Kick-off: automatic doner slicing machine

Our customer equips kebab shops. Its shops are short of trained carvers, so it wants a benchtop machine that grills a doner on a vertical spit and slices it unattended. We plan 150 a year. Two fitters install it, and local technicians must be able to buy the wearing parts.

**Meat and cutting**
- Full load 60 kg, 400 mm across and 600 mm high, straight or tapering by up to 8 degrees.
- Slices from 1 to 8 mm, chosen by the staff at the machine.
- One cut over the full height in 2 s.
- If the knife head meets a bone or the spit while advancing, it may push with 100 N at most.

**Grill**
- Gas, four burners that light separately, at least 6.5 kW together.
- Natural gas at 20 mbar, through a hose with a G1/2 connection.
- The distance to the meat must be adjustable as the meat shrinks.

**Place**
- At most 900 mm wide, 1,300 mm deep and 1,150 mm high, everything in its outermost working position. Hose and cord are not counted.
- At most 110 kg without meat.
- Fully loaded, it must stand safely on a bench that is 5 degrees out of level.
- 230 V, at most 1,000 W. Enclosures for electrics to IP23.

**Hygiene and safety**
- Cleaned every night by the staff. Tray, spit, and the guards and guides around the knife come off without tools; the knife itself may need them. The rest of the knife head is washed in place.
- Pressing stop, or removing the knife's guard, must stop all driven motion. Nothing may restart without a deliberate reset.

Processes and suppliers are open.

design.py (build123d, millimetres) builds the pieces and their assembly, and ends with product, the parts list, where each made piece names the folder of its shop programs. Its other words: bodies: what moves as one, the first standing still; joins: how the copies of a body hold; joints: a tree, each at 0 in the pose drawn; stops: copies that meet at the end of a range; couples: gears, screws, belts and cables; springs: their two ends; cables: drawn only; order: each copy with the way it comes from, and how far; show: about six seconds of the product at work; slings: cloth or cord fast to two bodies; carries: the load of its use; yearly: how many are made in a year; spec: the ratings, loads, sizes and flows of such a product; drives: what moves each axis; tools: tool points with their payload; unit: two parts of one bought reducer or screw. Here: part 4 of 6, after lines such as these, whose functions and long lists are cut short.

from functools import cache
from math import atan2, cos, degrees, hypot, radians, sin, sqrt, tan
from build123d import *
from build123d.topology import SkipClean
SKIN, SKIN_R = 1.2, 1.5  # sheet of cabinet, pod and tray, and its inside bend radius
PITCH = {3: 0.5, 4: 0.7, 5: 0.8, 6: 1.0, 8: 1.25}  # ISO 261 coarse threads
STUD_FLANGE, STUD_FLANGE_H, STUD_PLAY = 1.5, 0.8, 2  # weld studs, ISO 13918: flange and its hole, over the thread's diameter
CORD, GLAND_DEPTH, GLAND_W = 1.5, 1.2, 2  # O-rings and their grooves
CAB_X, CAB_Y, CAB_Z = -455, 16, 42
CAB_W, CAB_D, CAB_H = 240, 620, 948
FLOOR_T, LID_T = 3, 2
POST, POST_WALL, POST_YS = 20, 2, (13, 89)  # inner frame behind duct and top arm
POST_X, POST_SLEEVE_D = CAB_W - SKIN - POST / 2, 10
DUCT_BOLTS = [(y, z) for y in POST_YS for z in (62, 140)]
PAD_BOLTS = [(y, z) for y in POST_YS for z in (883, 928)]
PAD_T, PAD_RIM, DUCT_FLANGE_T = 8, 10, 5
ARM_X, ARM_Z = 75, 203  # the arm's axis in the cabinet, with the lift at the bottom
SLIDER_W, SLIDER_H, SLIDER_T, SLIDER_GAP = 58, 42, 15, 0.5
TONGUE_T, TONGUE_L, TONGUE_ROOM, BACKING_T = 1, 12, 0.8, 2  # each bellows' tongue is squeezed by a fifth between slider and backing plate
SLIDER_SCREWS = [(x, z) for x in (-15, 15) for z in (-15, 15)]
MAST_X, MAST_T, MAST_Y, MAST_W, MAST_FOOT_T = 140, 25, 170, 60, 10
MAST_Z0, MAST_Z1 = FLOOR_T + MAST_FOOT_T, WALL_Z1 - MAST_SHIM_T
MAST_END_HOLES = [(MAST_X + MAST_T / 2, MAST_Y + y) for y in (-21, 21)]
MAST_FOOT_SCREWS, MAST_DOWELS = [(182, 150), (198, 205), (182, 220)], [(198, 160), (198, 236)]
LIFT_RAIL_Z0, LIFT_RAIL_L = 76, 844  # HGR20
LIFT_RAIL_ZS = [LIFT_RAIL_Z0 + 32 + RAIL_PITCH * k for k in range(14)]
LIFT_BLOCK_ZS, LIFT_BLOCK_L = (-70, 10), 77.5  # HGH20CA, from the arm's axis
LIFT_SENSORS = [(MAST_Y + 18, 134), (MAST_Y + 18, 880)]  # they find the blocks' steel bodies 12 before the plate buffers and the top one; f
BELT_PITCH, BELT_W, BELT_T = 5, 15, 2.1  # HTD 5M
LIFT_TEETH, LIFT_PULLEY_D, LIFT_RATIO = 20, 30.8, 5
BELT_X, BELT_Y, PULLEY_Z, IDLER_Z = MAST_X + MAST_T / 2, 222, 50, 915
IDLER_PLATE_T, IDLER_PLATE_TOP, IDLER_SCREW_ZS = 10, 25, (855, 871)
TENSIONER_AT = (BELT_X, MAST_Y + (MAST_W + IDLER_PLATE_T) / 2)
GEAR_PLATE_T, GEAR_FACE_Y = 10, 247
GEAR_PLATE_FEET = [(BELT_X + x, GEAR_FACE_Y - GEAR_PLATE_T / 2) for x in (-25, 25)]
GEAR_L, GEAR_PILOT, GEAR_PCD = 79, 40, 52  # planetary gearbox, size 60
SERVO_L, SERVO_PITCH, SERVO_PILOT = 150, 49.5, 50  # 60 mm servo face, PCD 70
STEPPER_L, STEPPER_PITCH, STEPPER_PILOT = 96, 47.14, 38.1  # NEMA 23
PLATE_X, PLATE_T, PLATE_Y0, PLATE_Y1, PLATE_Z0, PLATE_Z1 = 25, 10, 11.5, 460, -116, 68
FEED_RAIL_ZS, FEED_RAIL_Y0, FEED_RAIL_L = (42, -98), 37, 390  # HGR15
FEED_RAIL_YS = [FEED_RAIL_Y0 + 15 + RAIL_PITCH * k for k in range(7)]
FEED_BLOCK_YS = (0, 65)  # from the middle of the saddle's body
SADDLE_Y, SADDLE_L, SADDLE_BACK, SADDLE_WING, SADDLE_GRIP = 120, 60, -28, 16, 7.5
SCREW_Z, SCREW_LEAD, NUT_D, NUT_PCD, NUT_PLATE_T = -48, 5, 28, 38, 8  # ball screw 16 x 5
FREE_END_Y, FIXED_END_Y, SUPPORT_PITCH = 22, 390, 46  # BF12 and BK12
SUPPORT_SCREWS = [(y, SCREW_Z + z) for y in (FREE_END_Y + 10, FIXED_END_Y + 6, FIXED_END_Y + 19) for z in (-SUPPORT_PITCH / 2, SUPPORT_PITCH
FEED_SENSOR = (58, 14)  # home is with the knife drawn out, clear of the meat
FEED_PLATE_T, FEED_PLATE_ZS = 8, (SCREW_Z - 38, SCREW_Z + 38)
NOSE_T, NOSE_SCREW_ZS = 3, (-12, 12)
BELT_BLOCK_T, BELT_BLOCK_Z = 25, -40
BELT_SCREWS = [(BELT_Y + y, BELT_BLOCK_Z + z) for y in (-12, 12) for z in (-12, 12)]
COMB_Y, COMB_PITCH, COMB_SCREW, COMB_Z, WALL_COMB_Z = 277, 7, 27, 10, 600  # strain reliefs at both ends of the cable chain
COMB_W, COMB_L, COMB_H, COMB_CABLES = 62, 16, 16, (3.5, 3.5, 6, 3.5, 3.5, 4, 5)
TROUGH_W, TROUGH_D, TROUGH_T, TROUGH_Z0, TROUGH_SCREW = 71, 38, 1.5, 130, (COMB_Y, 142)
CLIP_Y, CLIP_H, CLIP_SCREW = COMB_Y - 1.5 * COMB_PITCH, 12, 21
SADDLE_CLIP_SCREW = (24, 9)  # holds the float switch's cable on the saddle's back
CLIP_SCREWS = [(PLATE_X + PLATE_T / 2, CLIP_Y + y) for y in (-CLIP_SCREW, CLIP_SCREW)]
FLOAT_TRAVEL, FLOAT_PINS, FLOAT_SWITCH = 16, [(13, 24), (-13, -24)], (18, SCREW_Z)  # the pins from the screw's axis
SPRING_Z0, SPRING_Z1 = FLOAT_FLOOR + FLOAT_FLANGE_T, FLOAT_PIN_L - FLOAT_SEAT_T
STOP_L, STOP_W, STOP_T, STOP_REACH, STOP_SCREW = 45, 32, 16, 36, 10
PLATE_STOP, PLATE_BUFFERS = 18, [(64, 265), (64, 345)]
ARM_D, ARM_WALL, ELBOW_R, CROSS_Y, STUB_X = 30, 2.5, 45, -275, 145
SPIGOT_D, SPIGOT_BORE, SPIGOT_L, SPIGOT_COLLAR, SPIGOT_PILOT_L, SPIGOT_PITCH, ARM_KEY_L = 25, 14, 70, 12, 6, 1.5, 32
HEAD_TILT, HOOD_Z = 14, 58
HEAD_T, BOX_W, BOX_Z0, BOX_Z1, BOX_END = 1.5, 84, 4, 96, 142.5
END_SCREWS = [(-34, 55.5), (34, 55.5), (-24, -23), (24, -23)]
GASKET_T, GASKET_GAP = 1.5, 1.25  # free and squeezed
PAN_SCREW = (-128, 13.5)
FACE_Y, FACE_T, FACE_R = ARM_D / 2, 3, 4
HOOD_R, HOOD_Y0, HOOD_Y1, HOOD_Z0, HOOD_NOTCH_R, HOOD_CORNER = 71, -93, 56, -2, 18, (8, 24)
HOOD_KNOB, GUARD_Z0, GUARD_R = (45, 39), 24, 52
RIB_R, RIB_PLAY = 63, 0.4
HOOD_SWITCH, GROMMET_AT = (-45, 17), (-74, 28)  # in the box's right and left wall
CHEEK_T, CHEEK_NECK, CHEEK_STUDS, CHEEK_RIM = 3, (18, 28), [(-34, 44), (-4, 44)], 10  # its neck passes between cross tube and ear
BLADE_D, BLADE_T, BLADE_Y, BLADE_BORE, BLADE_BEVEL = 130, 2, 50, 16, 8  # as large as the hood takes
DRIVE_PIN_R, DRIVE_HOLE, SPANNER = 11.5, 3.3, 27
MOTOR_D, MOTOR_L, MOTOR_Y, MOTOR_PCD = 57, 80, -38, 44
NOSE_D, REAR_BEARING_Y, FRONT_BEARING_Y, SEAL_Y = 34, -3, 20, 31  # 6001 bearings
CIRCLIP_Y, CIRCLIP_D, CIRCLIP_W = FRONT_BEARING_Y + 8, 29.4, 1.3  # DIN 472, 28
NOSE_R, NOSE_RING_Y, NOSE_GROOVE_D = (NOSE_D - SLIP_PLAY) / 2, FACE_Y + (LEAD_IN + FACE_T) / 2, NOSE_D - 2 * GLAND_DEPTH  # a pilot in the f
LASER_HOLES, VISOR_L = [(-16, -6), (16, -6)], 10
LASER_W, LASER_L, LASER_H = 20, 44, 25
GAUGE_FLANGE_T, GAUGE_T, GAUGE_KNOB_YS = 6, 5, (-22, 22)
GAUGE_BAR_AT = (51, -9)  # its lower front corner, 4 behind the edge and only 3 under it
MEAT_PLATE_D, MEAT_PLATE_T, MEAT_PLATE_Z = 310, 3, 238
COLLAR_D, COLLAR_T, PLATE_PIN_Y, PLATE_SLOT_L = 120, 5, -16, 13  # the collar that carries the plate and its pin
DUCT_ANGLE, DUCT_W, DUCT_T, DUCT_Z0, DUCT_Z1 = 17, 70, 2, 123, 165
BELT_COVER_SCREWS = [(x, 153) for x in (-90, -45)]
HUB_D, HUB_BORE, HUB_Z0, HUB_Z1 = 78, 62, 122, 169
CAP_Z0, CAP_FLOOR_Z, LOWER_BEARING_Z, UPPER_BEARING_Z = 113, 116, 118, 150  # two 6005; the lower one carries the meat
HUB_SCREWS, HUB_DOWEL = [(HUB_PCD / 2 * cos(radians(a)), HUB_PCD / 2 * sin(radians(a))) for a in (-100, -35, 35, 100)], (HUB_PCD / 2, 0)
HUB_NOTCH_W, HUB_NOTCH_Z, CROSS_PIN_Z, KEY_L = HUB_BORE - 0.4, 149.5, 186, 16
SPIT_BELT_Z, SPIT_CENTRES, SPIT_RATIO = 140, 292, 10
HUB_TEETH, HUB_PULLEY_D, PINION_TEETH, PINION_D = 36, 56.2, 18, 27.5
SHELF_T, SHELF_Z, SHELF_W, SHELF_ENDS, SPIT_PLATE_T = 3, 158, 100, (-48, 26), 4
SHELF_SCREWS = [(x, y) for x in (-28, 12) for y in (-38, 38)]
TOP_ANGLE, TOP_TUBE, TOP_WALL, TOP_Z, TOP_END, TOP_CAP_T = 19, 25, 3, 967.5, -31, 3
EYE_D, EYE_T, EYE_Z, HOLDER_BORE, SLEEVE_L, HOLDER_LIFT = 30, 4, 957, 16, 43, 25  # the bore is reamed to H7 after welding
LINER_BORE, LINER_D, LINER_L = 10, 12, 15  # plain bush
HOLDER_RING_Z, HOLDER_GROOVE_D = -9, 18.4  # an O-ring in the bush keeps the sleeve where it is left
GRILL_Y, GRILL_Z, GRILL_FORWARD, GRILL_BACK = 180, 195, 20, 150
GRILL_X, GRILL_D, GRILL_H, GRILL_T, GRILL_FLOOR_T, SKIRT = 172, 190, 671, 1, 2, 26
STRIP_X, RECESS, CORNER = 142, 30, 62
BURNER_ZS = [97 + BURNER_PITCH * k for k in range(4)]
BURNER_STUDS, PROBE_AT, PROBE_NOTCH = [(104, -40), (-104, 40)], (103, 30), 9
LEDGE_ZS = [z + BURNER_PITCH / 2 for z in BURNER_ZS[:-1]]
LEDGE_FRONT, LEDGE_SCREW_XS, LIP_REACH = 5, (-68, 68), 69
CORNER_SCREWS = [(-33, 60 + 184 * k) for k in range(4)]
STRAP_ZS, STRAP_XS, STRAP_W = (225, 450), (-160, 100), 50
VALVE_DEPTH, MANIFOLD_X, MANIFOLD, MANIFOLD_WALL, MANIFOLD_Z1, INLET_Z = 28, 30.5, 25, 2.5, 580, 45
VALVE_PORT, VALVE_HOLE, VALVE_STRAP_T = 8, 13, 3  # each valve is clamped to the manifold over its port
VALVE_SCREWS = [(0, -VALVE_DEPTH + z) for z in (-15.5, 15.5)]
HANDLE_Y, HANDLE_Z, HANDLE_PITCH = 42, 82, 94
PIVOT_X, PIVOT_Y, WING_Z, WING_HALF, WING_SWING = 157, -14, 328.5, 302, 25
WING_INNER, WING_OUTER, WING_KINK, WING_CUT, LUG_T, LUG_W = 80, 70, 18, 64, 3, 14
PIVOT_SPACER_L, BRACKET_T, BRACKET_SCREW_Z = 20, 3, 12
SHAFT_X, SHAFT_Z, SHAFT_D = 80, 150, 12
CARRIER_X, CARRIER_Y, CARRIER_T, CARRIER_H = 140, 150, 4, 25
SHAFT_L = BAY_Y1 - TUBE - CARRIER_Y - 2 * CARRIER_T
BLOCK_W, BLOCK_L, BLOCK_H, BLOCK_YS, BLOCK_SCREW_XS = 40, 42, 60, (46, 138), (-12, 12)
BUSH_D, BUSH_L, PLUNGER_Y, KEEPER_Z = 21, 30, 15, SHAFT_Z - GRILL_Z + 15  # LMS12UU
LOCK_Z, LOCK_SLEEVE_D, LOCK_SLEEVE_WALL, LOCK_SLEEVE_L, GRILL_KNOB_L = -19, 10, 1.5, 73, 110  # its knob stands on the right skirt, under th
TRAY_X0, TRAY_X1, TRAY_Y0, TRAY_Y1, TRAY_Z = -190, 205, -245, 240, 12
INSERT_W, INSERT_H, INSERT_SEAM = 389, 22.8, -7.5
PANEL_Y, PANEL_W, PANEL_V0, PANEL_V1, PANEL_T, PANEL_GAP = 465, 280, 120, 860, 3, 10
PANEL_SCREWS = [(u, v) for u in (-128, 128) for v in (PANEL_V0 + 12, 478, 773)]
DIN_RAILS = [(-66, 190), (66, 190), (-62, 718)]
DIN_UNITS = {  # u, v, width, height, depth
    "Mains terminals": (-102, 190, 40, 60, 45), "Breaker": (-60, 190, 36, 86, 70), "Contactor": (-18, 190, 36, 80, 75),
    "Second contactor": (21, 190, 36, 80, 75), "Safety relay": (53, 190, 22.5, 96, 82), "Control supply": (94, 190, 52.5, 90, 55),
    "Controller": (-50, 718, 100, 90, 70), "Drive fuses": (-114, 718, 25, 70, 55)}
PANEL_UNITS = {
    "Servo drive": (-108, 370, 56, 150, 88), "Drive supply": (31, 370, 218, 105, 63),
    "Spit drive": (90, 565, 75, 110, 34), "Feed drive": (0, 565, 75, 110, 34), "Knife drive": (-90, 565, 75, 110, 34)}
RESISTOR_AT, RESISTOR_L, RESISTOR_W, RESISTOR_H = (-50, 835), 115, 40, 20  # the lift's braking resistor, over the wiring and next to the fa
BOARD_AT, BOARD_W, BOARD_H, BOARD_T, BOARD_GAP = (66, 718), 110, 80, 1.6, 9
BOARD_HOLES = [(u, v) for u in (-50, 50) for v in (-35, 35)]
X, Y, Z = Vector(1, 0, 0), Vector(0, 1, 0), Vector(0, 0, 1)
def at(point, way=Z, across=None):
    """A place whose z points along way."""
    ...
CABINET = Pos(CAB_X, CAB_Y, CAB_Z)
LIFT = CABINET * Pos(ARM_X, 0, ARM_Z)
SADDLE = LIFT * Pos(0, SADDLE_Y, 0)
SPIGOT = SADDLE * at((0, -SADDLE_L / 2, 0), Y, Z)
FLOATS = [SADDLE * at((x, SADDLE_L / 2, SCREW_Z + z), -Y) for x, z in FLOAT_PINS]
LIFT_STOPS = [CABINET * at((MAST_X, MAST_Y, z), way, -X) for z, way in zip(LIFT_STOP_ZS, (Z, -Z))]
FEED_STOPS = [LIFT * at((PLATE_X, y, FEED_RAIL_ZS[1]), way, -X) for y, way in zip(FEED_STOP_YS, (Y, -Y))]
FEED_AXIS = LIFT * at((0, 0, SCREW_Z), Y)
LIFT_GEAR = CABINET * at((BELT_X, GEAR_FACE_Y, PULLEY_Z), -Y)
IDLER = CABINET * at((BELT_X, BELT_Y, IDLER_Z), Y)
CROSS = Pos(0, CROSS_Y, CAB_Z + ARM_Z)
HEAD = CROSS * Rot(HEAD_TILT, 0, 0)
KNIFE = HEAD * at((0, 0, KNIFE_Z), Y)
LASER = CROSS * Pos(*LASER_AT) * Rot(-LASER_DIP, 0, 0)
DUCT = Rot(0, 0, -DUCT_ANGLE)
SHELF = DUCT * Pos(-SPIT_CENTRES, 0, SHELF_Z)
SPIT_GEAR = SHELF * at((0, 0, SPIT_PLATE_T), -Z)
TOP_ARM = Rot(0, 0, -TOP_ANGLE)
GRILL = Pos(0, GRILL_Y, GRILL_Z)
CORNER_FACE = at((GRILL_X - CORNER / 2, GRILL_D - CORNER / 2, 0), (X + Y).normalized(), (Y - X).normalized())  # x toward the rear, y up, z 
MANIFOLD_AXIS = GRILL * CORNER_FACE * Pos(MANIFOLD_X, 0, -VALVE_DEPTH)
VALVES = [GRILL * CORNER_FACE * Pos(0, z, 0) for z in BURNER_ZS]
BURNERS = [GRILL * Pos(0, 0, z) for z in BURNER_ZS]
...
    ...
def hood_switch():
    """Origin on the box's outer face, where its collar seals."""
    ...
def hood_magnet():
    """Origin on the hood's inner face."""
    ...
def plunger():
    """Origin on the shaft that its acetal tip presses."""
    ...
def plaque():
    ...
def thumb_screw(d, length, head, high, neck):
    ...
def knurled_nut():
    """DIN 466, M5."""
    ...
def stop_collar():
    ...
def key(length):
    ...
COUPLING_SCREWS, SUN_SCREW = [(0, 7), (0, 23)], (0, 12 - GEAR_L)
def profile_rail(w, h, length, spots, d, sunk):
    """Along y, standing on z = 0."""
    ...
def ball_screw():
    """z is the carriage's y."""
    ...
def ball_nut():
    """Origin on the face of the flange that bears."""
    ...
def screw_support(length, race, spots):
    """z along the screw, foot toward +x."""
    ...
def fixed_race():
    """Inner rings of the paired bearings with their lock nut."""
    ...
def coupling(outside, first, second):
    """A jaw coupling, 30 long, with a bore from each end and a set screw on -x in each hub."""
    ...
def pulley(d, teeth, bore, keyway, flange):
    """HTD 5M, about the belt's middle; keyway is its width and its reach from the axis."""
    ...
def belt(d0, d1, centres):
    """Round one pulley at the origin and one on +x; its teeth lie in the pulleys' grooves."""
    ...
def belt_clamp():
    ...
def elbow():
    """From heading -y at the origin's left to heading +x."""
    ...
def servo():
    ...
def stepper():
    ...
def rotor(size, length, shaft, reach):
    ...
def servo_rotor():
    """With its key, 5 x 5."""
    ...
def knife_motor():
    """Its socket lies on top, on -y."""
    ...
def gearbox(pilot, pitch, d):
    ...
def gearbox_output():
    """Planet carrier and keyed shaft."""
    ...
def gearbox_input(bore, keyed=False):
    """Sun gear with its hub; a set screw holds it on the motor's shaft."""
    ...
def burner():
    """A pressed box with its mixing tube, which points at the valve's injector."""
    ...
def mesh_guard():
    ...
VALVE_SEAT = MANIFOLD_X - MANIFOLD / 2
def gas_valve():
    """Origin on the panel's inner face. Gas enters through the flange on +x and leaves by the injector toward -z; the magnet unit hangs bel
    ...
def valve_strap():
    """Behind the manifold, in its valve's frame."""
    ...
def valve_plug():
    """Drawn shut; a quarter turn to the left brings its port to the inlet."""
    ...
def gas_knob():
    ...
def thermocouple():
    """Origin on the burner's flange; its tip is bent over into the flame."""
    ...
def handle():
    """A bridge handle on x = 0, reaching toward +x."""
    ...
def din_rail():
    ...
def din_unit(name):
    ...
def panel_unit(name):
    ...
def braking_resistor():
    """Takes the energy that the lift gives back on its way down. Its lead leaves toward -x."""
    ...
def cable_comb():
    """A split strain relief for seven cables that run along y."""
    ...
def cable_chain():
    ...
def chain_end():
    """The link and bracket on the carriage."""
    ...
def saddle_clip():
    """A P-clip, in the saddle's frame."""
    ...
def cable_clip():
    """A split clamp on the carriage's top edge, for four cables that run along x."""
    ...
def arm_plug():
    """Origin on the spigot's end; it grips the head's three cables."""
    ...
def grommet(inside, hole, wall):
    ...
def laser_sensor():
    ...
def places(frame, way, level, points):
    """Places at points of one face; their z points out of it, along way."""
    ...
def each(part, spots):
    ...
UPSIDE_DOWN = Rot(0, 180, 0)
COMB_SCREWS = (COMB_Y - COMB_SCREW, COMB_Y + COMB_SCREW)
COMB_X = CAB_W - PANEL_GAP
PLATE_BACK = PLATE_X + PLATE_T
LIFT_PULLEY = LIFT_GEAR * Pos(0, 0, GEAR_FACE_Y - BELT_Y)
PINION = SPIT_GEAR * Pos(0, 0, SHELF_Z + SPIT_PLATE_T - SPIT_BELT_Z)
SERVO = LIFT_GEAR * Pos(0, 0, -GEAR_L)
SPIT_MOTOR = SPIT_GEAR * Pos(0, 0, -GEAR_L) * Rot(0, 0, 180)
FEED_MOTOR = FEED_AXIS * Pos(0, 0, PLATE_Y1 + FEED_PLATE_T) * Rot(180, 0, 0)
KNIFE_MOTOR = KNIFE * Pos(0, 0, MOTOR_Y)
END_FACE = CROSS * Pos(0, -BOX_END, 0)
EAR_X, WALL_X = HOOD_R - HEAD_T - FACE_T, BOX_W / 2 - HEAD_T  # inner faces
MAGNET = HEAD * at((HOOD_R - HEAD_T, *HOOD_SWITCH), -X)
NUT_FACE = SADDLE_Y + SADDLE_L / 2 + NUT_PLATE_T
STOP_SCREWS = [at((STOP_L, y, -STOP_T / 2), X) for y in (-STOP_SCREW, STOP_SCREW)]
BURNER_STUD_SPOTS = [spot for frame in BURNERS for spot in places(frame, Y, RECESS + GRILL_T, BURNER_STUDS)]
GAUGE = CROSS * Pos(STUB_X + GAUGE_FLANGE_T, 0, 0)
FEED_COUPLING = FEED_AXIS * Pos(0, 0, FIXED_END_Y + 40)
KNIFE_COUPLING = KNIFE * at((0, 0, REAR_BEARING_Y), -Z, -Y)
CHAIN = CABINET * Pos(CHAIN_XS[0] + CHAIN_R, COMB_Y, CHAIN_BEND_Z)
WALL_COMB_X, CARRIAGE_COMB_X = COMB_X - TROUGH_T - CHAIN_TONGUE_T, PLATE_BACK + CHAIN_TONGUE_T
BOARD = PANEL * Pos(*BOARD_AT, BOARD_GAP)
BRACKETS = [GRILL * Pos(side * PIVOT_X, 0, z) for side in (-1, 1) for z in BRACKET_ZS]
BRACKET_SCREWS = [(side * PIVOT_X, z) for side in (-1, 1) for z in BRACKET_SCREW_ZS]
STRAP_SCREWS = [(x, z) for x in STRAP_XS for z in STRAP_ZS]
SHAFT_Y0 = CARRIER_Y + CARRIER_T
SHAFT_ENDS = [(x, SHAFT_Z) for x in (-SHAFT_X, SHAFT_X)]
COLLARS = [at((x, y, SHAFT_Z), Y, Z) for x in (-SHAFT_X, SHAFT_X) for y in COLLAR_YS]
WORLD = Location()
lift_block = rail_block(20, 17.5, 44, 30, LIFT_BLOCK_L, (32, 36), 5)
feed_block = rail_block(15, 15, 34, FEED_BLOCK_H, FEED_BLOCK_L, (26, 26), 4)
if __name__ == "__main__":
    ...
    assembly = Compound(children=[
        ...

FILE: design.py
        *each(clinch_nut(), places(PANEL, -Z, -PANEL_T, DIN_SCREWS + UNIT_SCREWS)),  # Panel nut
        *each(button_screw(5, 10), places(PANEL, Z, 0, PANEL_SCREWS)),  # Panel screw
        *each(din_rail(), places(PANEL, Z, 0, DIN_RAILS)),  # DIN rail
        *each(button_screw(4, 6), places(PANEL, Z, 1, DIN_SCREWS)),  # DIN screw
        PANEL * Pos(*DIN_UNITS["Mains terminals"][:2]) * din_unit("Mains terminals"),  # Mains terminals-1
        PANEL * Pos(*DIN_UNITS["Breaker"][:2]) * din_unit("Breaker"),  # Breaker-1
        PANEL * Pos(*DIN_UNITS["Contactor"][:2]) * din_unit("Contactor"),  # Contactor-1
        PANEL * Pos(*DIN_UNITS["Second contactor"][:2]) * din_unit("Second contactor"),  # Second contactor-1
        PANEL * Pos(*DIN_UNITS["Safety relay"][:2]) * din_unit("Safety relay"),  # Safety relay-1
        PANEL * Pos(*DIN_UNITS["Control supply"][:2]) * din_unit("Control supply"),  # Control supply-1
        PANEL * Pos(*DIN_UNITS["Controller"][:2]) * din_unit("Controller"),  # Controller-1
        PANEL * Pos(*DIN_UNITS["Drive fuses"][:2]) * din_unit("Drive fuses"),  # Drive fuses-1
        PANEL * Pos(*PANEL_UNITS["Servo drive"][:2]) * panel_unit("Servo drive"),  # Servo drive-1
        PANEL * Pos(*PANEL_UNITS["Drive supply"][:2]) * panel_unit("Drive supply"),  # Drive supply-1
        PANEL * Pos(*PANEL_UNITS["Spit drive"][:2]) * panel_unit("Spit drive"),  # Spit drive-1
        PANEL * Pos(*PANEL_UNITS["Feed drive"][:2]) * panel_unit("Feed drive"),  # Feed drive-1
        PANEL * Pos(*PANEL_UNITS["Knife drive"][:2]) * panel_unit("Knife drive"),  # Knife drive-1
        PANEL * Pos(*RESISTOR_AT) * braking_resistor(),  # Braking resistor-1
        *each(button_screw(4, 8), places(PANEL, Z, 2, UNIT_SCREWS)),  # Drive screw
        BOARD * make_interface_board(),  # Interface board-1
        *each(sleeve(3, 4.2, BOARD_GAP + PANEL_T), places(BOARD, Z, -BOARD_GAP - PANEL_T, BOARD_HOLES)),  # Board standoff
        *each(button_screw(3, 6), places(BOARD, Z, BOARD_T, BOARD_HOLES)),  # Board screw
        CABINET * Pos(COMB_X, COMB_Y, 0) * make_chain_trough(),  # Chain trough-1
        CABINET * at((COMB_X - TROUGH_T, *TROUGH_SCREW), -X) * button_screw(4, 8),  # Trough screw-1
        CHAIN * cable_chain(),  # Cable chain-1
        CHAIN * chain_end(),  # Chain end-1
        CABINET * at((WALL_COMB_X, COMB_Y, WALL_COMB_Z), -X) * cable_comb(),  # Wall comb-1
        *each(cap_screw(4, 25), places(CABINET, -X, WALL_COMB_X - COMB_H, [(y, WALL_COMB_Z) for y in COMB_SCREWS])),  # Wall comb screw
        # mast and lift drive
        CABINET * make_mast(),  # Mast-1
        CABINET * Pos(0, 0, FLOOR_T) * make_mast_foot(),  # Mast foot-1
        *each(cap_screw(6, 16), places(CABINET, -Z, FLOOR_T + 6.5, MAST_END_HOLES)),  # Mast screw
        *each(cap_screw(6, 20), places(CABINET, Z, MAST_Z0, MAST_FOOT_SCREWS)),  # Foot screw
        *each(pin(5, 14), places(CABINET, Z, 0, MAST_DOWELS)),  # Foot dowel
        CABINET * Pos(0, 0, MAST_Z1) * make_mast_shim(),  # Mast shim-1
        *each(button_screw(6, 16), places(CABINET, Z, CAB_H, MAST_END_HOLES)),  # Lid screw
        CABINET * at((MAST_X, MAST_Y, LIFT_RAIL_Z0), -X, -Y) * profile_rail(20, 17.5, LIFT_RAIL_L, [z - LIFT_RAIL_Z0 for z in LIFT_RAIL_ZS], 5, 8.5),  # Lift rail-1
        *each(cap_screw(5, 20), places(CABINET, -X, MAST_X - 9, [(MAST_Y, z) for z in LIFT_RAIL_ZS])),  # Lift rail screw
        *each(make_stop_block(), LIFT_STOPS + FEED_STOPS),  # Stop block
        *each(cap_screw(6, 60), [frame * spot for frame in LIFT_STOPS for spot in STOP_SCREWS]),  # Lift stop screw
        *each(buffer(), [frame * Pos(STOP_REACH, 0, 0) for frame in LIFT_STOPS]),  # Lift buffer
        *each(make_buffer_post(), places(CABINET, Z, FLOOR_T, PLATE_BUFFERS)),  # Buffer post
        *each(button_screw(6, 16), places(CABINET, -Z, 0, PLATE_BUFFERS)),  # Buffer post screw
        *each(buffer(), places(CABINET, Z, FLOOR_T + BUFFER_POST_L, PLATE_BUFFERS)),  # Plate buffer
        *each(proximity_switch(45), places(CABINET, X, MAST_X - 3, LIFT_SENSORS)),  # Lift sensor
        *each(nut(8, 13, 4), places(CABINET, X, MAST_X + MAST_T, LIFT_SENSORS)),  # Lift sensor nut
        LIFT_GEAR * make_gearbox_plate(),  # Gearbox plate-1
        *each(cap_screw(5, 12), places(CABINET, -Z, FLOOR_T + 5.5, GEAR_PLATE_FEET)),  # Gearbox plate screw
        LIFT_GEAR * gearbox(SERVO_PILOT, SERVO_PITCH, 5),  # Lift gearbox-1
        LIFT_GEAR * gearbox_input(14, keyed=True),  # Lift sun gear-1
        *each(set_screw(5, 5), places(LIFT_GEAR, -X, -12, [SUN_SCREW])),  # Lift sun screw
        LIFT_GEAR * gearbox_output(),  # Lift gear output-1
        *each(cap_screw(5, 20), places(LIFT_GEAR, Z, GEAR_PLATE_T, GEAR_HOLES)),  # Lift gearbox screw
        SERVO * servo(),  # Lift motor-1
        SERVO * servo_rotor(),  # Lift rotor-1
        *each(cap_screw(5, 16), places(SERVO, -Z, -5, square(SERVO_PITCH))),  # Lift motor screw
        LIFT_PULLEY * pulley(LIFT_PULLEY_D, LIFT_TEETH, 14, (5, 9.3), True),  # Lift pulley-1
        LIFT_PULLEY * at((-12, 0, 0), -X) * set_screw(4, 5),  # Lift pulley screw-1
        CABINET * at((BELT_X, BELT_Y, PULLEY_Z), Y, Z) * belt(LIFT_PULLEY_D, LIFT_PULLEY_D, IDLER_Z - PULLEY_Z),  # Lift belt-1
        CABINET * Pos(BELT_X, MAST_Y + MAST_W / 2, IDLER_Z) * make_idler_plate(),  # Idler plate-1
        *each(cap_screw(5, 20), places(CABINET, Y, MAST_Y + MAST_W / 2 + IDLER_PLATE_T + 1, [(BELT_X, z) for z in IDLER_SCREW_ZS])),  # Idler plate screw
        *each(sleeve(5.3, 10, 1), places(CABINET, Y, MAST_Y + MAST_W / 2 + IDLER_PLATE_T, [(BELT_X, z) for z in IDLER_SCREW_ZS])),  # Idler plate washer
        IDLER * pulley(LIFT_PULLEY_D, LIFT_TEETH, 16.1, None, True),  # Idler-1
        IDLER * revolved((4.1, -12), (9, -12), (9, -10.1), (8, -10.1), (8, 10.1), (9, 10.1), (9, 12), (4.1, 12)),  # Idler hub-1
        IDLER * Pos(0, 0, 12) * sleeve(8.4, 16, 1.6),  # Idler washer-1
        IDLER * Pos(0, 0, 13.6) * cap_screw(8, 35),  # Idler screw-1
        CABINET * Pos(*TENSIONER_AT, CAB_H) * button_screw(5, 16),  # Tension screw-1
        # carriage and feed
        *each(lift_block, [LIFT * at((MAST_X - ARM_X, MAST_Y, z), -X, -Y) for z in LIFT_BLOCK_ZS]),  # Lift block
        LIFT * make_carriage(),  # Carriage-1
        *each(cap_screw(5, 10), places(LIFT, -X, PLATE_X + 5.5, CARRIAGE_BLOCK_SCREWS)),  # Carriage screw
        LIFT * Pos(PLATE_BACK, BELT_Y, BELT_BLOCK_Z) * make_belt_block(),  # Belt block-1
        LIFT * Pos(PLATE_BACK + BELT_BLOCK_T + BELT_T, BELT_Y, BELT_BLOCK_Z) * belt_clamp(),  # Belt clamp-1
        *each(cap_screw(4, 40), places(LIFT, -X, PLATE_X + 4.5, BELT_SCREWS)),  # Belt clamp screw
        LIFT * Pos(0, PLATE_Y0, 0) * make_nose_plate(),  # Nose plate-1
        *each(cap_screw(4, 12), places(LIFT, -Y, PLATE_Y0 - NOSE_T, [(PLATE_X + PLATE_T / 2, z) for z in NOSE_SCREW_ZS])),  # Nose screw
        *each(sleeve(3, 4.2, PLATE_Y0 + SLIDER_GAP - BACKING_T), places(LIFT, -Y, PLATE_Y0, SLIDER_SCREWS)),  # Slider standoff
        LIFT * Pos(0, -SLIDER_GAP, 0) * make_backing_plate(),  # Backing plate-1
        LIFT * Pos(0, -SLIDER_GAP, 0) * make_slider(),  # Slider-1
        *each(cap_screw(3, 20), places(LIFT, -Y, 5 - SLIDER_GAP - SLIDER_T, SLIDER_SCREWS)),  # Slider screw
        *each(profile_rail(15, 15, FEED_RAIL_L, [y - FEED_RAIL_Y0 for y in FEED_RAIL_YS], 4, 5.3), [LIFT * at((PLATE_X, FEED_RAIL_Y0, z), -X, Z) for z in FEED_RAIL_ZS]),  # Feed rail
        *each(cap_screw(4, 16), places(LIFT, -X, PLATE_X - 9.7, [(y, z) for y in FEED_RAIL_YS for z in FEED_RAIL_ZS])),  # Feed rail screw
        *each(cap_screw(6, 55), [frame * spot for frame in FEED_STOPS for spot in STOP_SCREWS]),  # Feed stop screw
        *each(buffer(), [frame * Pos(STOP_REACH, 0, 0) for frame in FEED_STOPS]),  # Feed buffer
        LIFT * at((PLATE_X - 1.5, *FEED_SENSOR), X) * proximity_switch(24),  # Feed sensor-1
        LIFT * at((PLATE_BACK, *FEED_SENSOR), X) * nut(8, 13, 4),  # Feed sensor nut-1
        LIFT * at((CARRIAGE_COMB_X, COMB_Y, COMB_Z), X) * cable_comb(),  # Carriage comb-1
        *each(cap_screw(4, 25), places(LIFT, X, CARRIAGE_COMB_X + COMB_H, [(y, COMB_Z) for y in COMB_SCREWS])),  # Carriage comb screw
        LIFT * Pos(PLATE_X + PLATE_T / 2, CLIP_Y, PLATE_Z1) * cable_clip(),  # Cable clip-1
        *each(cap_screw(4, 20), places(LIFT, Z, PLATE_Z1 + CLIP_H, CLIP_SCREWS)),  # Clip screw
        FEED_AXIS * Pos(0, 0, FREE_END_Y) * screw_support(20, 16, [10]),  # Free support-1
        FEED_AXIS * Pos(0, 0, FREE_END_Y + 12) * sleeve(10, 16, 8),  # Free race-1
        FEED_AXIS * Pos(0, 0, FIXED_END_Y) * screw_support(25, 18, [6, 19]),  # Fixed support-1
        FEED_AXIS * Pos(0, 0, FIXED_END_Y) * fixed_race(),  # Fixed race-1
        *each(cap_screw(6, 40), places(LIFT, -X, PLATE_X - 32.5, SUPPORT_SCREWS)),  # Support screw
        FEED_AXIS * ball_screw(),  # Ball screw-1
        FEED_AXIS * Pos(0, 0, NUT_FACE) * ball_nut(),  # Ball nut-1
        *each(button_screw(5, 16), places(FEED_AXIS, Z, NUT_FACE + 10, NUT_HOLES)),  # Ball nut screw
        SADDLE * Pos(0, SADDLE_L / 2, SCREW_Z) * make_nut_plate(),  # Nut plate-1
        *each(shoulder_screw(), FLOATS),  # Float pin
        *each(make_stop_sleeve(), FLOATS),  # Stop sleeve
        *each(make_float_spring(), [spot * Pos(0, 0, SPRING_Z0) for spot in FLOATS]),  # Float spring
        *each(float_bush(), FLOATS),  # Float bush
        SADDLE * at((-NUT_D / 2 - 1, *FLOAT_SWITCH), -X) * proximity_switch(24),  # Float switch-1
        SADDLE * at((SADDLE_BACK, *FLOAT_SWITCH), -X) * nut(8, 13, 4),  # Float switch nut-1
        SADDLE * saddle_clip(),  # Saddle clip-1
        SADDLE * at((SADDLE_BACK - 2, *SADDLE_CLIP_SCREW), -X) * button_screw(4, 8),  # Saddle clip screw-1
        FEED_COUPLING * coupling(25, 10, 8),  # Feed coupling-1
        *each(set_screw(4, 6), places(FEED_COUPLING, -X, -11, COUPLING_SCREWS[:1]) + places(FEED_COUPLING, -X, -10, COUPLING_SCREWS[1:])),  # Feed set screw
        LIFT * Pos(0, PLATE_Y1, 0) * make_feed_motor_plate(),  # Feed motor plate-1
        *each(cap_screw(5, 20), places(LIFT, Y, PLATE_Y1 + FEED_PLATE_T, [(PLATE_X + PLATE_T / 2, z) for z in FEED_PLATE_ZS])),  # Feed plate screw
        FEED_MOTOR * stepper(),  # Feed motor-1
        FEED_MOTOR * rotor(57, STEPPER_L, 8, 21),  # Feed rotor-1
        *each(cap_screw(4, 12), places(FEED_MOTOR, -Z, -5, square(STEPPER_PITCH))),  # Feed motor screw
        *each(feed_block, [SADDLE * at((PLATE_X, y, z), -X, Z) for z in FEED_RAIL_ZS for y in FEED_BLOCK_YS]),  # Feed block
        SADDLE * make_saddle(),  # Saddle-1
        *each(cap_screw(4, 12), places(SADDLE, -X, SADDLE_SEAT - SADDLE_GRIP, SADDLE_SCREWS)),  # Saddle screw
        # arm and knife head
        CROSS * Pos(CAB_X + ARM_X, ELBOW_R, 0) * make_arm_tube(),  # Arm tube-1
        SPIGOT * make_arm_spigot(),  # Arm spigot-1
        SPIGOT * Pos(0, 0, SADDLE_L - ARM_KEY_L / 2) * key(ARM_KEY_L),  # Arm key-1
        SPIGOT * Pos(0, 0, SADDLE_L) * slotted_nut(),  # Arm nut-1
        SADDLE * Pos(0, SPIGOT_L - SADDLE_L / 2, 0) * arm_plug(),  # Arm plug-1
        CROSS * Pos(CROSS_X0, ELBOW_R, 0) * elbow(),  # Elbow-1
        HEAD * Rot(CABLE_SLOT_TURN, 0, 0) * make_cross_tube(),  # Cross tube-1
        HEAD * make_head_box(),  # Head box-1
        HEAD * make_face_plate(),  # Face plate-1
        HEAD * make_deflector(),  # Deflector-1
        HEAD * Pos(BOX_W / 2, 0, 0) * make_deflector_cheek(),  # Deflector cheek-1
        *each(stud(5, 12), places(HEAD, X, BOX_W / 2, CHEEK_STUDS)),  # Deflector stud
        *each(knurled_nut(), places(HEAD, X, BOX_W / 2 + CHEEK_T, CHEEK_STUDS)),  # Deflector nut
        *each(clinch_nut(5), places(HEAD, X, -EAR_X, [HOOD_KNOB]) + places(HEAD, -X, EAR_X, [HOOD_KNOB])),  # Hood nut
        END_FACE * make_end_frame(),  # End frame-1
        END_FACE * make_end_gasket(),  # End gasket-1
        END_FACE * Pos(0, -GASKET_GAP, 0) * make_end_cover(),  # End cover-1
        *each(button_screw(3, 6), places(END_FACE, -Y, -GASKET_GAP - HEAD_T, END_SCREWS)),  # End screw
        HEAD * make_head_pan(),  # Head pan-1
        *each(clinch_nut(3), places(HEAD, X, -WALL_X, [PAN_SCREW]) + places(HEAD, -X, WALL_X, [PAN_SCREW])),  # Pan nut
        *each(sleeve(3.2, 7, 0.5), places(HEAD, -X, -BOX_W / 2, [PAN_SCREW]) + places(HEAD, X, BOX_W / 2, [PAN_SCREW])),  # Pan washer
        *each(button_screw(3, 6), places(HEAD, -X, -BOX_W / 2 - 0.5, [PAN_SCREW]) + places(HEAD, X, BOX_W / 2 + 0.5, [PAN_SCREW])),  # Pan screw
        HEAD * at((-WALL_X, *GROMMET_AT), -X) * grommet(3.5, 9, HEAD_T),  # Box grommet-1
        HEAD * at((BOX_W / 2, *HOOD_SWITCH), X) * hood_switch(),  # Hood switch-1
        HEAD * at((WALL_X, *HOOD_SWITCH), -X) * nut(12, 18, 6),  # Hood switch nut-1
        LASER * make_laser_bracket(),  # Laser bracket-1
        LASER * laser_sensor(),  # Laser sensor-1
        *each(button_screw(3, 6), places(LASER, -X, -LASER_W / 2 - HEAD_T, LASER_HOLES)),  # Laser screw
        KNIFE * make_spindle_housing(),  # Spindle housing-1
        KNIFE * Pos(0, 0, NOSE_RING_Y) * o_ring(31.5),  # Nose ring-1
        KNIFE * make_spindle(),  # Spindle-1
        *each(sleeve(12, 17.1, 8), places(KNIFE, Z, REAR_BEARING_Y, [(0, 0)]) + places(KNIFE, Z, FRONT_BEARING_Y, [(0, 0)])),  # Knife bearing inner
        *each(sleeve(17.7, 28, 8), places(KNIFE, Z, REAR_BEARING_Y, [(0, 0)]) + places(KNIFE, Z, FRONT_BEARING_Y, [(0, 0)])),  # Knife bearing outer
        KNIFE * Pos(0, 0, REAR_BEARING_Y + 8) * make_inner_spacer(),  # Inner spacer-1
        KNIFE * Pos(0, 0, REAR_BEARING_Y + 8) * make_outer_spacer(),  # Outer spacer-1
        KNIFE * Pos(0, 0, CIRCLIP_Y) * circlip(),  # Circlip-1
        KNIFE * Pos(0, 0, SEAL_Y) * revolved((8, 1), (11, 1), (11, -1), (14, -1), (14, 6), (8, 6)),  # Knife seal-1
        KNIFE_COUPLING * coupling(22, 8, 8),  # Knife coupling-1

        *each(set_screw(4, 6), places(KNIFE_COUPLING, -X, -10, COUPLING_SCREWS)),  # Knife set screw
        KNIFE_MOTOR * knife_motor(),  # Knife motor-1
        KNIFE_MOTOR * rotor(MOTOR_D, MOTOR_L, 8, 19),  # Knife rotor-1
        *each(sleeve(4.5, 7, 1), places(KNIFE, Z, FACE_Y + FACE_T, MOTOR_HOLES)),  # Screw seal
        *each(hex_screw(4, 65, 7, 2.8), places(KNIFE, Z, FACE_Y + FACE_T + 1, MOTOR_HOLES)),  # Knife motor screw
        KNIFE * Pos(DRIVE_PIN_R, 0, BLADE_Y - 6.2) * pin(3, 8),  # Drive pin-1
        KNIFE * Pos(0, 0, BLADE_Y) * make_blade(),  # Blade-1
        KNIFE * Pos(0, 0, BLADE_Y + BLADE_T) * Rot(0, 0, 90) * make_blade_screw(),  # Blade screw-1
        HEAD * make_hood(),  # Hood-1
        HEAD * Pos(0, HOOD_Y1, 0) * make_blade_guard(),  # Blade guard-1
        *each(make_hood_rib(), [HEAD * Pos(0, y, HOOD_Z) for y in (FACE_Y - RIB_PLAY - HEAD_T, FACE_Y + FACE_T + RIB_PLAY)]),  # Hood rib
        MAGNET * stud(4, 10),  # Magnet stud-1
        MAGNET * hood_magnet(),  # Hood magnet-1
        MAGNET * Pos(0, 0, 5) * nut(4, 7, 3.2),  # Magnet nut-1
        *each(thumb_screw(5, 8, 13, 17, 5), places(HEAD, -X, -HOOD_R, [HOOD_KNOB]) + places(HEAD, X, HOOD_R, [HOOD_KNOB])),  # Hood knob
        CROSS * Pos(STUB_X, 0, 0) * make_gauge_flange(),  # Gauge flange-1
        GAUGE * make_gauge_plate(),  # Gauge plate-1
        GAUGE * Pos(0, *GAUGE_BAR_AT) * make_gauge_bar(),  # Gauge bar-1
        *each(thumb_screw(6, 12, 17, 16, 2), places(GAUGE, X, GAUGE_T, [(y, 0) for y in GAUGE_KNOB_YS])),  # Gauge knob
        # spit drive
        CABINET * Pos(CAB_W, 0, 0) * make_duct_flange(),  # Duct flange-1
        DUCT * make_duct(),  # Duct-1
        DUCT * Pos(0, 0, DUCT_Z0) * make_duct_floor(),  # Duct floor-1
        *each(clinch_nut(), places(DUCT, Y, DUCT_T - DUCT_W / 2, BELT_COVER_SCREWS) + places(DUCT, -Y, DUCT_W / 2 - DUCT_T, BELT_COVER_SCREWS)),  # Belt cover nut
        DUCT * make_belt_cover(),  # Belt cover-1
        *each(button_screw(4, 6), places(DUCT, -Y, -DUCT_W / 2 - HEAD_T, BELT_COVER_SCREWS) + places(DUCT, Y, DUCT_W / 2 + HEAD_T, BELT_COVER_SCREWS)),  # Belt cover screw
        *each(cap_screw(6, 35), places(CABINET, X, CAB_W + DUCT_FLANGE_T, DUCT_BOLTS)),  # Duct bolt
        *each(sleeve(6.4, 12, 1.6), places(CABINET, -X, POST_X - POST / 2, DUCT_BOLTS + PAD_BOLTS)),  # Post washer
        *each(lock_nut(6), places(CABINET, -X, POST_X - POST / 2 - 1.6, DUCT_BOLTS + PAD_BOLTS)),  # Post nut
        DUCT * make_hub(),  # Hub-1
        DUCT * make_hub_cap(),  # Hub cap-1
        *each(cap_screw(4, 16), places(DUCT, -Z, HUB_Z0 - 6, HUB_SCREWS)),  # Hub screw
        DUCT * Pos(*HUB_DOWEL, HUB_Z0 - 5) * pin(4, 14),  # Hub dowel-1
        *each(sleeve(25, 32, 12), [Pos(0, 0, z) for z in (LOWER_BEARING_Z, UPPER_BEARING_Z)]),  # Hub bearing inner
        *each(sleeve(32.6, 47, 12), [Pos(0, 0, z) for z in (LOWER_BEARING_Z, UPPER_BEARING_Z)]),  # Hub bearing outer
        Pos(0, 0, HUB_Z1 - 5) * sleeve(25, 40, 5),  # Hub seal-1
        make_hub_shaft(),  # Hub shaft-1
        Pos(0, 0, KEY_Z) * key(KEY_L),  # Hub key-1
        Pos(0, 0, SPIT_BELT_Z) * pulley(HUB_PULLEY_D, HUB_TEETH, 25.04, (8, 15.8), False),  # Hub pulley-1
        make_spit_socket(),  # Spit socket-1
        at((-17.5, 0, CROSS_PIN_Z), X) * pin(6, 35),  # Socket pin-1
        DUCT * Pos(0, 0, SPIT_BELT_Z) * Rot(0, 0, 180) * belt(HUB_PULLEY_D, PINION_D, SPIT_CENTRES),  # Spit belt-1
        SHELF * make_motor_shelf(),  # Motor shelf-1
        *each(clinch_nut(5), places(SHELF, -Z, -SHELF_T, SHELF_SCREWS)),  # Shelf nut
        SHELF * Pos(0, -SHELF_W / 2, 0) * make_shelf_leg(),  # Shelf leg-1
        SHELF * make_spit_motor_plate(),  # Spit motor plate-1
        *each(sleeve(5.3, 10, 1), places(SHELF, Z, SPIT_PLATE_T, SHELF_SCREWS)),  # Shelf washer
        *each(cap_screw(5, 10), places(SHELF, Z, SPIT_PLATE_T + 1, SHELF_SCREWS)),  # Shelf screw
        SPIT_GEAR * gearbox(STEPPER_PILOT, STEPPER_PITCH, 4),  # Spit gearbox-1
        SPIT_GEAR * gearbox_input(8),  # Spit sun gear-1
        *each(set_screw(5, 8), places(SPIT_GEAR, -X, -12, [SUN_SCREW])),  # Spit sun screw
        SPIT_GEAR * gearbox_output(),  # Spit gear output-1
        *each(cap_screw(5, 12), places(SPIT_GEAR, Z, SPIT_PLATE_T, GEAR_HOLES)),  # Spit gearbox screw
        PINION * pulley(PINION_D, PINION_TEETH, 14, (5, 9.3), True),  # Spit pinion-1
        PINION * at((-12, 0, 0), -X) * set_screw(4, 5),  # Pinion screw-1
        SPIT_MOTOR * stepper(),  # Spit motor-1
        SPIT_MOTOR * rotor(57, STEPPER_L, 8, 21),  # Spit rotor-1
        *each(cap_screw(4, 12), places(SPIT_MOTOR, -Z, -5, square(STEPPER_PITCH))),  # Spit motor screw
        # spit and top holder
        make_spit(),  # Spit-1
        Pos(0, 0, MEAT_PLATE_Z) * make_spit_collar(),  # Spit collar-1
        Pos(0, PLATE_PIN_Y, MEAT_PLATE_Z - COLLAR_T) * pin(4, 8),  # Plate pin-1
        Pos(0, 0, MEAT_PLATE_Z) * make_meat_plate(),  # Meat plate-1
        CABINET * Pos(CAB_W, 0, 0) * make_top_pad(),  # Top pad-1
        *each(stud(6, 35), places(CABINET, -X, CAB_W, PAD_BOLTS)),  # Pad stud
        TOP_ARM * Pos(0, 0, TOP_Z) * make_top_arm(),  # Top arm-1
        TOP_ARM * Pos(TOP_END, 0, TOP_Z) * make_top_cap(),  # Top cap-1
        TOP_ARM * Pos(0, 0, EYE_Z) * make_eye(),  # Eye-1
        Pos(0, 0, EYE_Z) * make_holder_bush(),  # Holder bush-1
        Pos(0, 0, EYE_Z + HOLDER_RING_Z) * o_ring(15.5),  # Holder ring-1
        Pos(0, 0, EYE_Z + EYE_T) * make_holder_sleeve(),  # Holder sleeve-1
        Pos(0, 0, EYE_Z + EYE_T - SLEEVE_L) * sleeve(LINER_BORE, LINER_D + 0.04, LINER_L),  # Holder liner-1
        # grill
        *each(make_grill_shaft(), [Pos(x, SHAFT_Y0, z) for x, z in SHAFT_ENDS]),  # Grill shaft
        *each(button_screw(5, 12), places(WORLD, -Y, CARRIER_Y, SHAFT_ENDS) + places(WORLD, Y, SHAFT_Y0 + SHAFT_L + CARRIER_T, SHAFT_ENDS)),  # Shaft screw
        *each(stop_collar(), COLLARS),  # Stop collar
        *each(set_screw(6, 8), [spot * at((-SHAFT_D / 2 - 8, 0, 6), -X) for spot in COLLARS]),  # Collar screw
        *each(make_bush_block(), BLOCKS),  # Bush block
        *each(sleeve(SHAFT_D + 0.02, BUSH_D, BUSH_L), [spot * at((0, -BLOCK_L / 2, SHAFT_Z - GRILL_Z), Y) for spot in BLOCKS]),  # Ball bushing
        *each(sleeve(4.3, 12, 1), [spot * at((0, -BLOCK_L / 2, KEEPER_Z), -Y) for spot in BLOCKS]),  # Keeper washer
        *each(button_screw(4, 10), [spot * at((0, -BLOCK_L / 2 - 1, KEEPER_Z), -Y) for spot in BLOCKS]),  # Keeper screw
        *each(plunger(), [spot * at((0, PLUNGER_Y, SHAFT_Z - GRILL_Z - SHAFT_D / 2), -Z) for spot in BLOCKS]),  # Brake plunger
        CLAMP * make_slide_clamp(),  # Slide clamp-1
        CLAMP * Pos(BLOCK_SCREW_XS[0], 0, GRILL_FLOOR_T) * cap_screw(5, 12),  # Clamp screw-1
        CLAMP * Pos(BLOCK_W / 2, 0, LOCK_Z) * make_lock_sleeve(),  # Lock sleeve-1
        CLAMP * at((BLOCK_W / 2 + LOCK_SLEEVE_L, 0, LOCK_Z), X) * thumb_screw(6, GRILL_KNOB_L, 25, 18, 6),  # Grill knob-1
        *each(cap_screw(5, 12), [spot * Pos(x, 0, GRILL_FLOOR_T) for spot in BLOCKS for x in BLOCK_SCREW_XS]),  # Block screw
        GRILL * make_grill_floor(),  # Grill floor-1
        GRILL * make_grill_left_side(),  # Grill left side-1
        GRILL * make_grill_right_side(),  # Grill right side-1
        GRILL * make_burner_panel(),  # Burner panel-1
        GRILL * Pos(0, 0, GRILL_H) * make_grill_top(),  # Grill top-1
        *each(make_mesh_lip(), [GRILL * Pos(0, RECESS, BURNER_ZS[-1] + LIP_REACH), GRILL * Pos(0, RECESS, BURNER_ZS[0] - LIP_REACH) * UPSIDE_DOWN]),  # Mesh lip
        *each(mesh_guard(), [spot * Pos(0, RECESS, 0) for spot in BURNERS]),  # Mesh guard
        *each(make_ledge(), [GRILL * Pos(0, 0, z) for z in LEDGE_ZS]),  # Ledge
        *each(sleeve(4, 7.1, RECESS - LEDGE_FRONT), places(GRILL, -Y, RECESS + GRILL_T, [(x, z) for z in LEDGE_ZS for x in LEDGE_SCREW_XS])),  # Ledge standoff
        *each(button_screw(4, 8), places(GRILL, -Y, LEDGE_FRONT, [(x, z) for z in LEDGE_ZS for x in LEDGE_SCREW_XS])),  # Ledge screw
        *each(burner(), BURNERS),  # Burner
        *each(plaque(), BURNERS),  # Burner plaque
        *each(stud(4, 10), BURNER_STUD_SPOTS),  # Burner stud
        *each(flange_nut(4, 7, 4.6, 10, 1), [spot * Pos(0, 0, 2) for spot in BURNER_STUD_SPOTS]),  # Burner nut
        *each(thermocouple(), [spot for frame in BURNERS for spot in places(frame, Y, RECESS + GRILL_T, [PROBE_AT])]),  # Thermocouple
        *each(nut(6, 10, 3), [spot for frame in BURNERS for spot in places(frame, Y, RECESS + GRILL_T + 2, [PROBE_AT])]),  # Probe nut
        GRILL * make_valve_panel(),  # Valve panel-1
        *each(clinch_nut(), places(GRILL, Y, GRILL_T, BRACKET_SCREWS[:2]) + places(GRILL, -Y, GRILL_D, STRAP_SCREWS[:2])),  # Left side nut
        *each(clinch_nut(), places(GRILL, Y, GRILL_T, BRACKET_SCREWS[2:]) + places(GRILL * CORNER_FACE, -Z, -GRILL_T, CORNER_SCREWS)),  # Right side nut
        *each(clinch_nut(), places(GRILL, -Y, GRILL_D, STRAP_SCREWS[2:])),  # Valve panel nut
        *each(button_screw(4, 6), places(GRILL * CORNER_FACE, Z, GRILL_T, CORNER_SCREWS)),  # Valve panel screw
        *each(make_rear_strap(), [GRILL * Pos(0, GRILL_D + GRILL_T, z) for z in STRAP_ZS]),  # Rear strap
        *each(button_screw(4, 6), places(GRILL, Y, GRILL_D + GRILL_T + HEAD_T, STRAP_SCREWS)),  # Strap screw
        MANIFOLD_AXIS * make_manifold(),  # Manifold-1
        MANIFOLD_AXIS * make_manifold_foot(),  # Manifold foot-1
        *each(button_screw(5, 8), places(GRILL, -Z, 0, FOOT_HOLES)),  # Manifold screw
        MANIFOLD_AXIS * at((0, MANIFOLD_Z1, 0), Y) * make_manifold_cap(),  # Manifold cap-1
        MANIFOLD_AXIS * at((MANIFOLD / 2, INLET_Z, 0), X) * make_gas_inlet(),  # Gas inlet-1
        *each(gas_valve(), VALVES),  # Gas valve
        *each(valve_plug(), VALVES),  # Valve plug
        *each(o_ring(VALVE_PORT), [spot * at((VALVE_SEAT - GLAND_DEPTH / 2, 0, -VALVE_DEPTH), X) for spot in VALVES]),  # Valve ring
        *each(valve_strap(), VALVES),  # Valve strap
        *each(cap_screw(4, 35), [spot for frame in VALVES for spot in places(frame, X, VALVE_SEAT + MANIFOLD + VALVE_STRAP_T, VALVE_SCREWS)]),  # Valve screw
        *each(nut(12, 18, 6), [spot * Pos(0, 0, GRILL_T) for spot in VALVES]),  # Valve nut
        *each(gas_knob(), VALVES),  # Gas knob
        GRILL * Pos(GRILL_X, HANDLE_Y, HANDLE_Z) * handle(),  # Handle-1
        *each(cap_screw(6, 12), places(GRILL, -X, GRILL_X - GRILL_T, [(HANDLE_Y, HANDLE_Z + z) for z in (-HANDLE_PITCH / 2, HANDLE_PITCH / 2)])),  # Handle screw
        *each(make_wing_bracket(), BRACKETS),  # Wing bracket
        *each(button_screw(4, 8), places(GRILL, -Y, -BRACKET_T, BRACKET_SCREWS)),  # Bracket screw
        WINGS[-1] * make_left_wing(),  # Left wing-1
        WINGS[1] * make_right_wing(),  # Right wing-1
        *each(make_wing_lug(), [WINGS[-1] * Pos(0, 0, end * (WING_HALF - LUG_T / 2)) * UPSIDE_DOWN for end in (-1, 1)]),  # Wing lug
        *each(make_wing_lug(), [WINGS[1] * Pos(0, 0, end * (WING_HALF - LUG_T / 2)) for end in (-1, 1)]),  # Wing lug
        *each(sleeve(5.3, 10, 0.5), PIVOT_ENDS),  # Wave washer
        *each(make_pivot_spacer(), [spot * Pos(0, 0, 0.5) for spot in PIVOT_ENDS]),  # Pivot spacer
        *each(button_screw(5, 35), [spot * Pos(0, 0, 0.5 + PIVOT_SPACER_L + BRACKET_T) for spot in PIVOT_ENDS]),  # Pivot screw
        *each(sleeve(5.3, 10, 1), [spot * at((0, 0, -LUG_T), -Z) for spot in PIVOT_ENDS]),  # Pivot washer
        *each(nut(5, 8, 5), [spot * at((0, 0, -LUG_T - 1), -Z) for spot in PIVOT_ENDS]),  # Pivot nut
        # tray
        TRAY * make_tray(),  # Tray-1
        TRAY * Pos(-TRAY_HALF, 0, 0) * make_tray_left_side(),  # Tray left side-1
        TRAY * Pos(TRAY_HALF - SKIN, 0, 0) * make_tray_right_side(),  # Tray right side-1
        TRAY * Pos(0, 0, SKIN) * make_front_insert(),  # Front insert-1
        TRAY * Pos(0, 0, SKIN) * make_rear_insert(),  # Rear insert-1
        Pos(0, 0, TRAY_Z + SKIN + INSERT_H) * make_slotted_cover(),  # Slotted cover-1
    ])


# ------------------------------------------------------------------ parts list
SS, AL, SHEET_AL = "stainless steel 304", "aluminium 6061-T6", "aluminium 5052-H32"
BLACK, GREY, WHITE = "black plastic", "light grey plastic", "white plastic"


def thread(male, d, pitch, axis, start, end, points=((0, 0),)):
    return [{"male": male, "d": d, "pitch": pitch, "from": list(on(axis, start, *p)), "to": list(on(axis, end, *p))} for p in points]


def made(count=1, material=SS, **more):
    return count, {"material": material, **more}


def standard(count, name):
    """Screws, nuts and washers are A2 stainless. Screws in drives, carriage and knife head are set with thread locker."""
    return count, {"bought": name, **({} if name.startswith(("BEARING", "FOOT")) else {"material": SS, "finish": SS})}


def clinched(count, name):
    """Clinch nuts and standoffs for stainless sheet are of the hardened kind."""
    return count, {"bought": name, "material": "stainless steel 420", "finish": SS}


def seal_ring(count, size):
    return count, {"bought": f"ORING {size}", "material": "rubber FKM", "finish": "black rubber"}


def unit(count, name, material, grams, finish=None, **more):
    return count, {"bought": name, "material": material, "grams": grams, **({"finish": finish} if finish else {}), **more}


def weld_stud(count, d, length, grams):
    return unit(count, f"weld stud ISO 13918 PT M{d} x {length}, stainless", SS, grams, threads=thread(True, d, PITCH[d], Z, STUD_FLANGE_H, length))


def grooved_pin(d, length, grams, count=1):
    return unit(count, f"grooved pin ISO 8740 {d} x {length}, stainless", SS, grams)


SERVO_NAME = "servo motor 230 V 400 W, 1.27 N m, 3000 rpm, with keyed shaft, encoder and 24 V spring brake"
STEPPER_NAME = "closed-loop stepper motor NEMA 23, 24 V, 2 N m, 4 A, with encoder"
KNIFE_MOTOR_NAME = "brushless motor 24 V 120 W, 2000 rpm, IP65, with Hall sensors and a sealed socket"
LIFT_GEAR_NAME, SPIT_GEAR_NAME = "planetary gearbox size 60, 5:1, keyed input", "planetary gearbox size 60, 10:1"
VALVE_NAME = "clamp-on gas safety valve with magnet unit and 1.1 mm injector, rated to 150 C"
BURNER_NAME = "infrared gas burner 1.9 kW with ceramic plaque"
SCREEN_NAME = "touchscreen 4.3 inch 24 V 3 W"
BELLOWS_NAME = "bellows cover of coated fabric, 57 wide, 38 pleats, opens to 760 and closes to 55"
BUFFER_NAME, COMB_NAME = "polyurethane buffer 16 x 15 with M6 stud", "split strain relief for seven cables"
CONTACTOR_NAME = "contactor 230 V 16 A with mirror contact, coil 24 V"
FEED_GUIDE_NAME = "linear guide HGR15 with HGH15CA blocks"
HOOD_SWITCH_NAME = "coded magnetic safety switch M12x1, 24 V, two channels, IP69K"
PROXIMITY_NAME = "inductive proximity switch M8x1 24 V PNP, 2 mm on all metals"


def gearbox_threads(pitch, d):
    return thread(False, 5, PITCH[5], Z, 0, -12, GEAR_HOLES) + thread(False, d, PITCH[d], Z, -GEAR_L, 12 - GEAR_L, square(pitch))


PARTS = {
    "Long rail": made(), "Middle rail": made(), "Cabinet tie": made(2), "Bay tie": made(2), "Side rail": made(), "Upright": made(4), "Tray runner": made(2),
    "Drip sheet": made(), "Carrier side": made(2), "Carrier bar": made(2),
    "Rivet nut": unit(6, "rivet nut M8, stainless", SS, 6, threads=thread(False, 8, 1.25, Z, -1.5, 14)),
    "Levelling foot": unit(6, "levelling foot M8 x 32, stainless", SS, 45, threads=thread(True, 8, 1.25, Z, -5, 18)),
    "Runner foot": standard(2, "FOOT 20x8"), "Tube plug": unit(10, "ribbed plug for 30 x 30 tube", "HDPE", 4, BLACK),
    "Cabinet floor": made(), "Cabinet shell": made(), "Cabinet lid": made(), "Post": made(2), "Post sleeve": made(8),
    "Floor nut": clinched(3, "CLINCH M6"), "Shell nut": clinched(12, "CLINCH M4"), "Badge screw": standard(2, "ISO7380 M4x6"),
    "Wall nut": clinched(1, "CLINCH M3"), "Wall screw": standard(1, "ISO7380 M3x6"),
    "Sill": made(2), "Sill nut": clinched(8, "CLINCH M4"), "Sill screw": standard(8, "ISO7380 M4x8"), "Cover standoff": clinched(18, "STANDOFF M4x4"),
    "Panel standoff": clinched(6, "STANDOFF M5x10"), "Comb standoff": clinched(3, "STANDOFF M4x10"),
    "Earth stud": weld_stud(2, 5, 16, 2.2), "Earth nut": standard(2, "ISO7040 M5"), "Earth lug": unit(2, "ring terminal M5", "copper", 0.5),
    "Bellows guide": made(2), "Guide screw": standard(10, "ISO4762 M4x6"), "Bellows end": made(2), "Bellows strip": made(2),
    "Strip screw": standard(4, "ISO7380 M3x6"),
    "Lower bellows": unit(1, BELLOWS_NAME, "rubber NBR", 60, "black rubber"),
    "Upper bellows": unit(1, BELLOWS_NAME, "rubber NBR", 60, "black rubber"),
    "Service cover": made(), "Cover screw": standard(18, "ISO7380 M4x6"), "Trunking": made(), "Pod": made(), "Pod back": made(), "Pod cap": made(2),
    "Cover gasket": unit(1, "self-adhesive sealing strip 10 x 4, soft closed-cell silicone foam, 3 m", "foam", 30, GREY),
    "Screen": unit(1, SCREEN_NAME, "PC-ABS V0", 230, "dark grey plastic"), "Screen nut": clinched(4, "CLINCH M4"), "Screen screw": standard(4, "ISO7380 M4x10"),
    "Stop button": unit(1, "emergency stop button 22 mm, two break contacts, 24 V 2 A", "PC V0", 40, "#c8201a plastic", threads=thread(True, 22, 1.5, Z, 0, -14)),
    "Reset button": unit(1, "reset push button 22 mm, one make contact, 24 V 2 A", "PC V0", 25, "#23508c plastic", threads=thread(True, 22, 1.5, Z, 0, -14)),
    "Stop nut": unit(2, "ring nut M22 x 1.5", "PA6 V0", 2, BLACK, threads=thread(False, 22, 1.5, Z, 0, 6)),
    "Main switch": unit(1, "rotary main switch 30 mm, two poles, 230 V 16 A", "PA6 V0", 80, BLACK, threads=thread(True, 30, 1.5, Z, 0, -14)),
    "Switch nut": unit(1, "ring nut M30 x 1.5", "PA6 V0", 3, BLACK, threads=thread(False, 30, 1.5, Z, 0, 6)),
    "Air filter": unit(1, "louvred inlet with filter mat for 120 mm fans", "ABS V0", 70, GREY),
    "Filter nut": clinched(4, "CLINCH M4"), "Filter screw": standard(4, "ISO7380 M4x16"),
    "Fan": unit(1, "fan 120 x 25, 24 V 3 W", "PBT-GF30 V0", 140, BLACK), "Fan screw": standard(4, "ISO7380 M4x30"), "Fan nut": clinched(4, "CLINCH M4"),
    "Fan hood": made(),
    "Mains gland": unit(1, "cable gland M20", "PA6 V0", 12, GREY, threads=thread(True, 20, 1.5, Z, 0, -10)),
    "Gland nut": unit(1, "gland lock nut M20", "PA6 V0", 2, GREY, threads=thread(False, 20, 1.5, Z, 0, 5)),
    "Panel": made(1, SHEET_AL), "Panel nut": standard(18, "CLINCH M4"), "Panel screw": standard(6, "ISO7380 M5x10"),
    "DIN rail": unit(3, "DIN rail 35 x 7.5, 130 long", "galvanised steel DX51D", 42), "DIN screw": standard(6, "ISO7380 M4x6"),
    "Mains terminals": unit(1, "DIN terminal block L, N, PE, 230 V 24 A", "PA6 V0", 60, GREY),
    "Breaker": unit(1, "circuit breaker (fuse), two poles, 230 V C10", "PA6 V0", 210, WHITE),
    "Contactor": unit(1, CONTACTOR_NAME, "PA6 V0", 220, "dark grey plastic"), "Second contactor": unit(1, CONTACTOR_NAME, "PA6 V0", 220, "dark grey plastic"),
    "Safety relay": unit(1, "safety relay 24 V 2 W, two channels, monitored reset, instant and 0.5 s delayed contacts", "PA6 V0", 170, "#e8c21a plastic"),
    "Control supply": unit(1, "power supply 230 V to 24 V 60 W", "PC V0", 190, "dark grey plastic"),
    "Controller": unit(1, "PLC 24 V 6 W with four pulse outputs and an analogue input", "PC V0", 300, GREY),
    "Servo drive": unit(1, "servo drive 230 V 400 W", "PC V0", 800, "dark grey plastic"),
    "Drive supply": unit(1, "power supply 230 V to 24 V 600 W", SHEET_AL, 1500),
    "Drive fuses": unit(1, "DIN fuse block for three 24 V branches, slow fuses 4 A, 4 A and 16 A", "PA6 V0", 70, GREY),
    "Spit drive": unit(1, "closed-loop stepper drive 24 V 5 A", SHEET_AL, 260, "black paint"),
    "Feed drive": unit(1, "closed-loop stepper drive 24 V 5 A", SHEET_AL, 260, "black paint"),
    "Knife drive": unit(1, "brushless motor drive 24 V 15 A with electric braking", SHEET_AL, 240, "#23508c paint"),
    "Braking resistor": unit(1, "braking resistor 100 ohm 60 W, aluminium-clad, with thermal fuse and lead", "aluminium 6063-T6", 150),
    "Drive screw": standard(12, "ISO7380 M4x8"),
    "Interface board": made(1, "FR4"), "Board standoff": standard(4, "STANDOFF M3x12"), "Board screw": standard(4, "ISO7380 M3x6"),
    "Wall comb": unit(1, COMB_NAME, "PA6 V0", 15, BLACK), "Wall comb screw": standard(2, "ISO4762 M4x25"),
    "Chain trough": made(1, SHEET_AL), "Trough screw": standard(1, "ISO7380 M4x8"),
    "Cable chain": unit(1, "cable chain 50 x 17 inside, bend radius 45, 570 long, with dividers and a fixed-end bracket", "PA6-GF30", 290, BLACK),
    "Chain end": unit(1, "moving-end bracket for a cable chain 50 x 17 inside", "PA6-GF30", 20, BLACK),
    "Mast": made(1, AL), "Mast foot": made(1, AL), "Mast screw": standard(2, "ISO4762 M6x16"), "Foot screw": standard(3, "ISO4762 M6x20"),
    "Foot dowel": grooved_pin(5, 14, 2.1, 2), "Mast shim": made(), "Lid screw": standard(2, "ISO7380 M6x16"),
    "Lift rail": unit(1, "linear guide HGR20 with HGH20CA blocks", "bearing steel 100Cr6", 1810), "Lift rail screw": standard(14, "ISO4762 M5x20"),
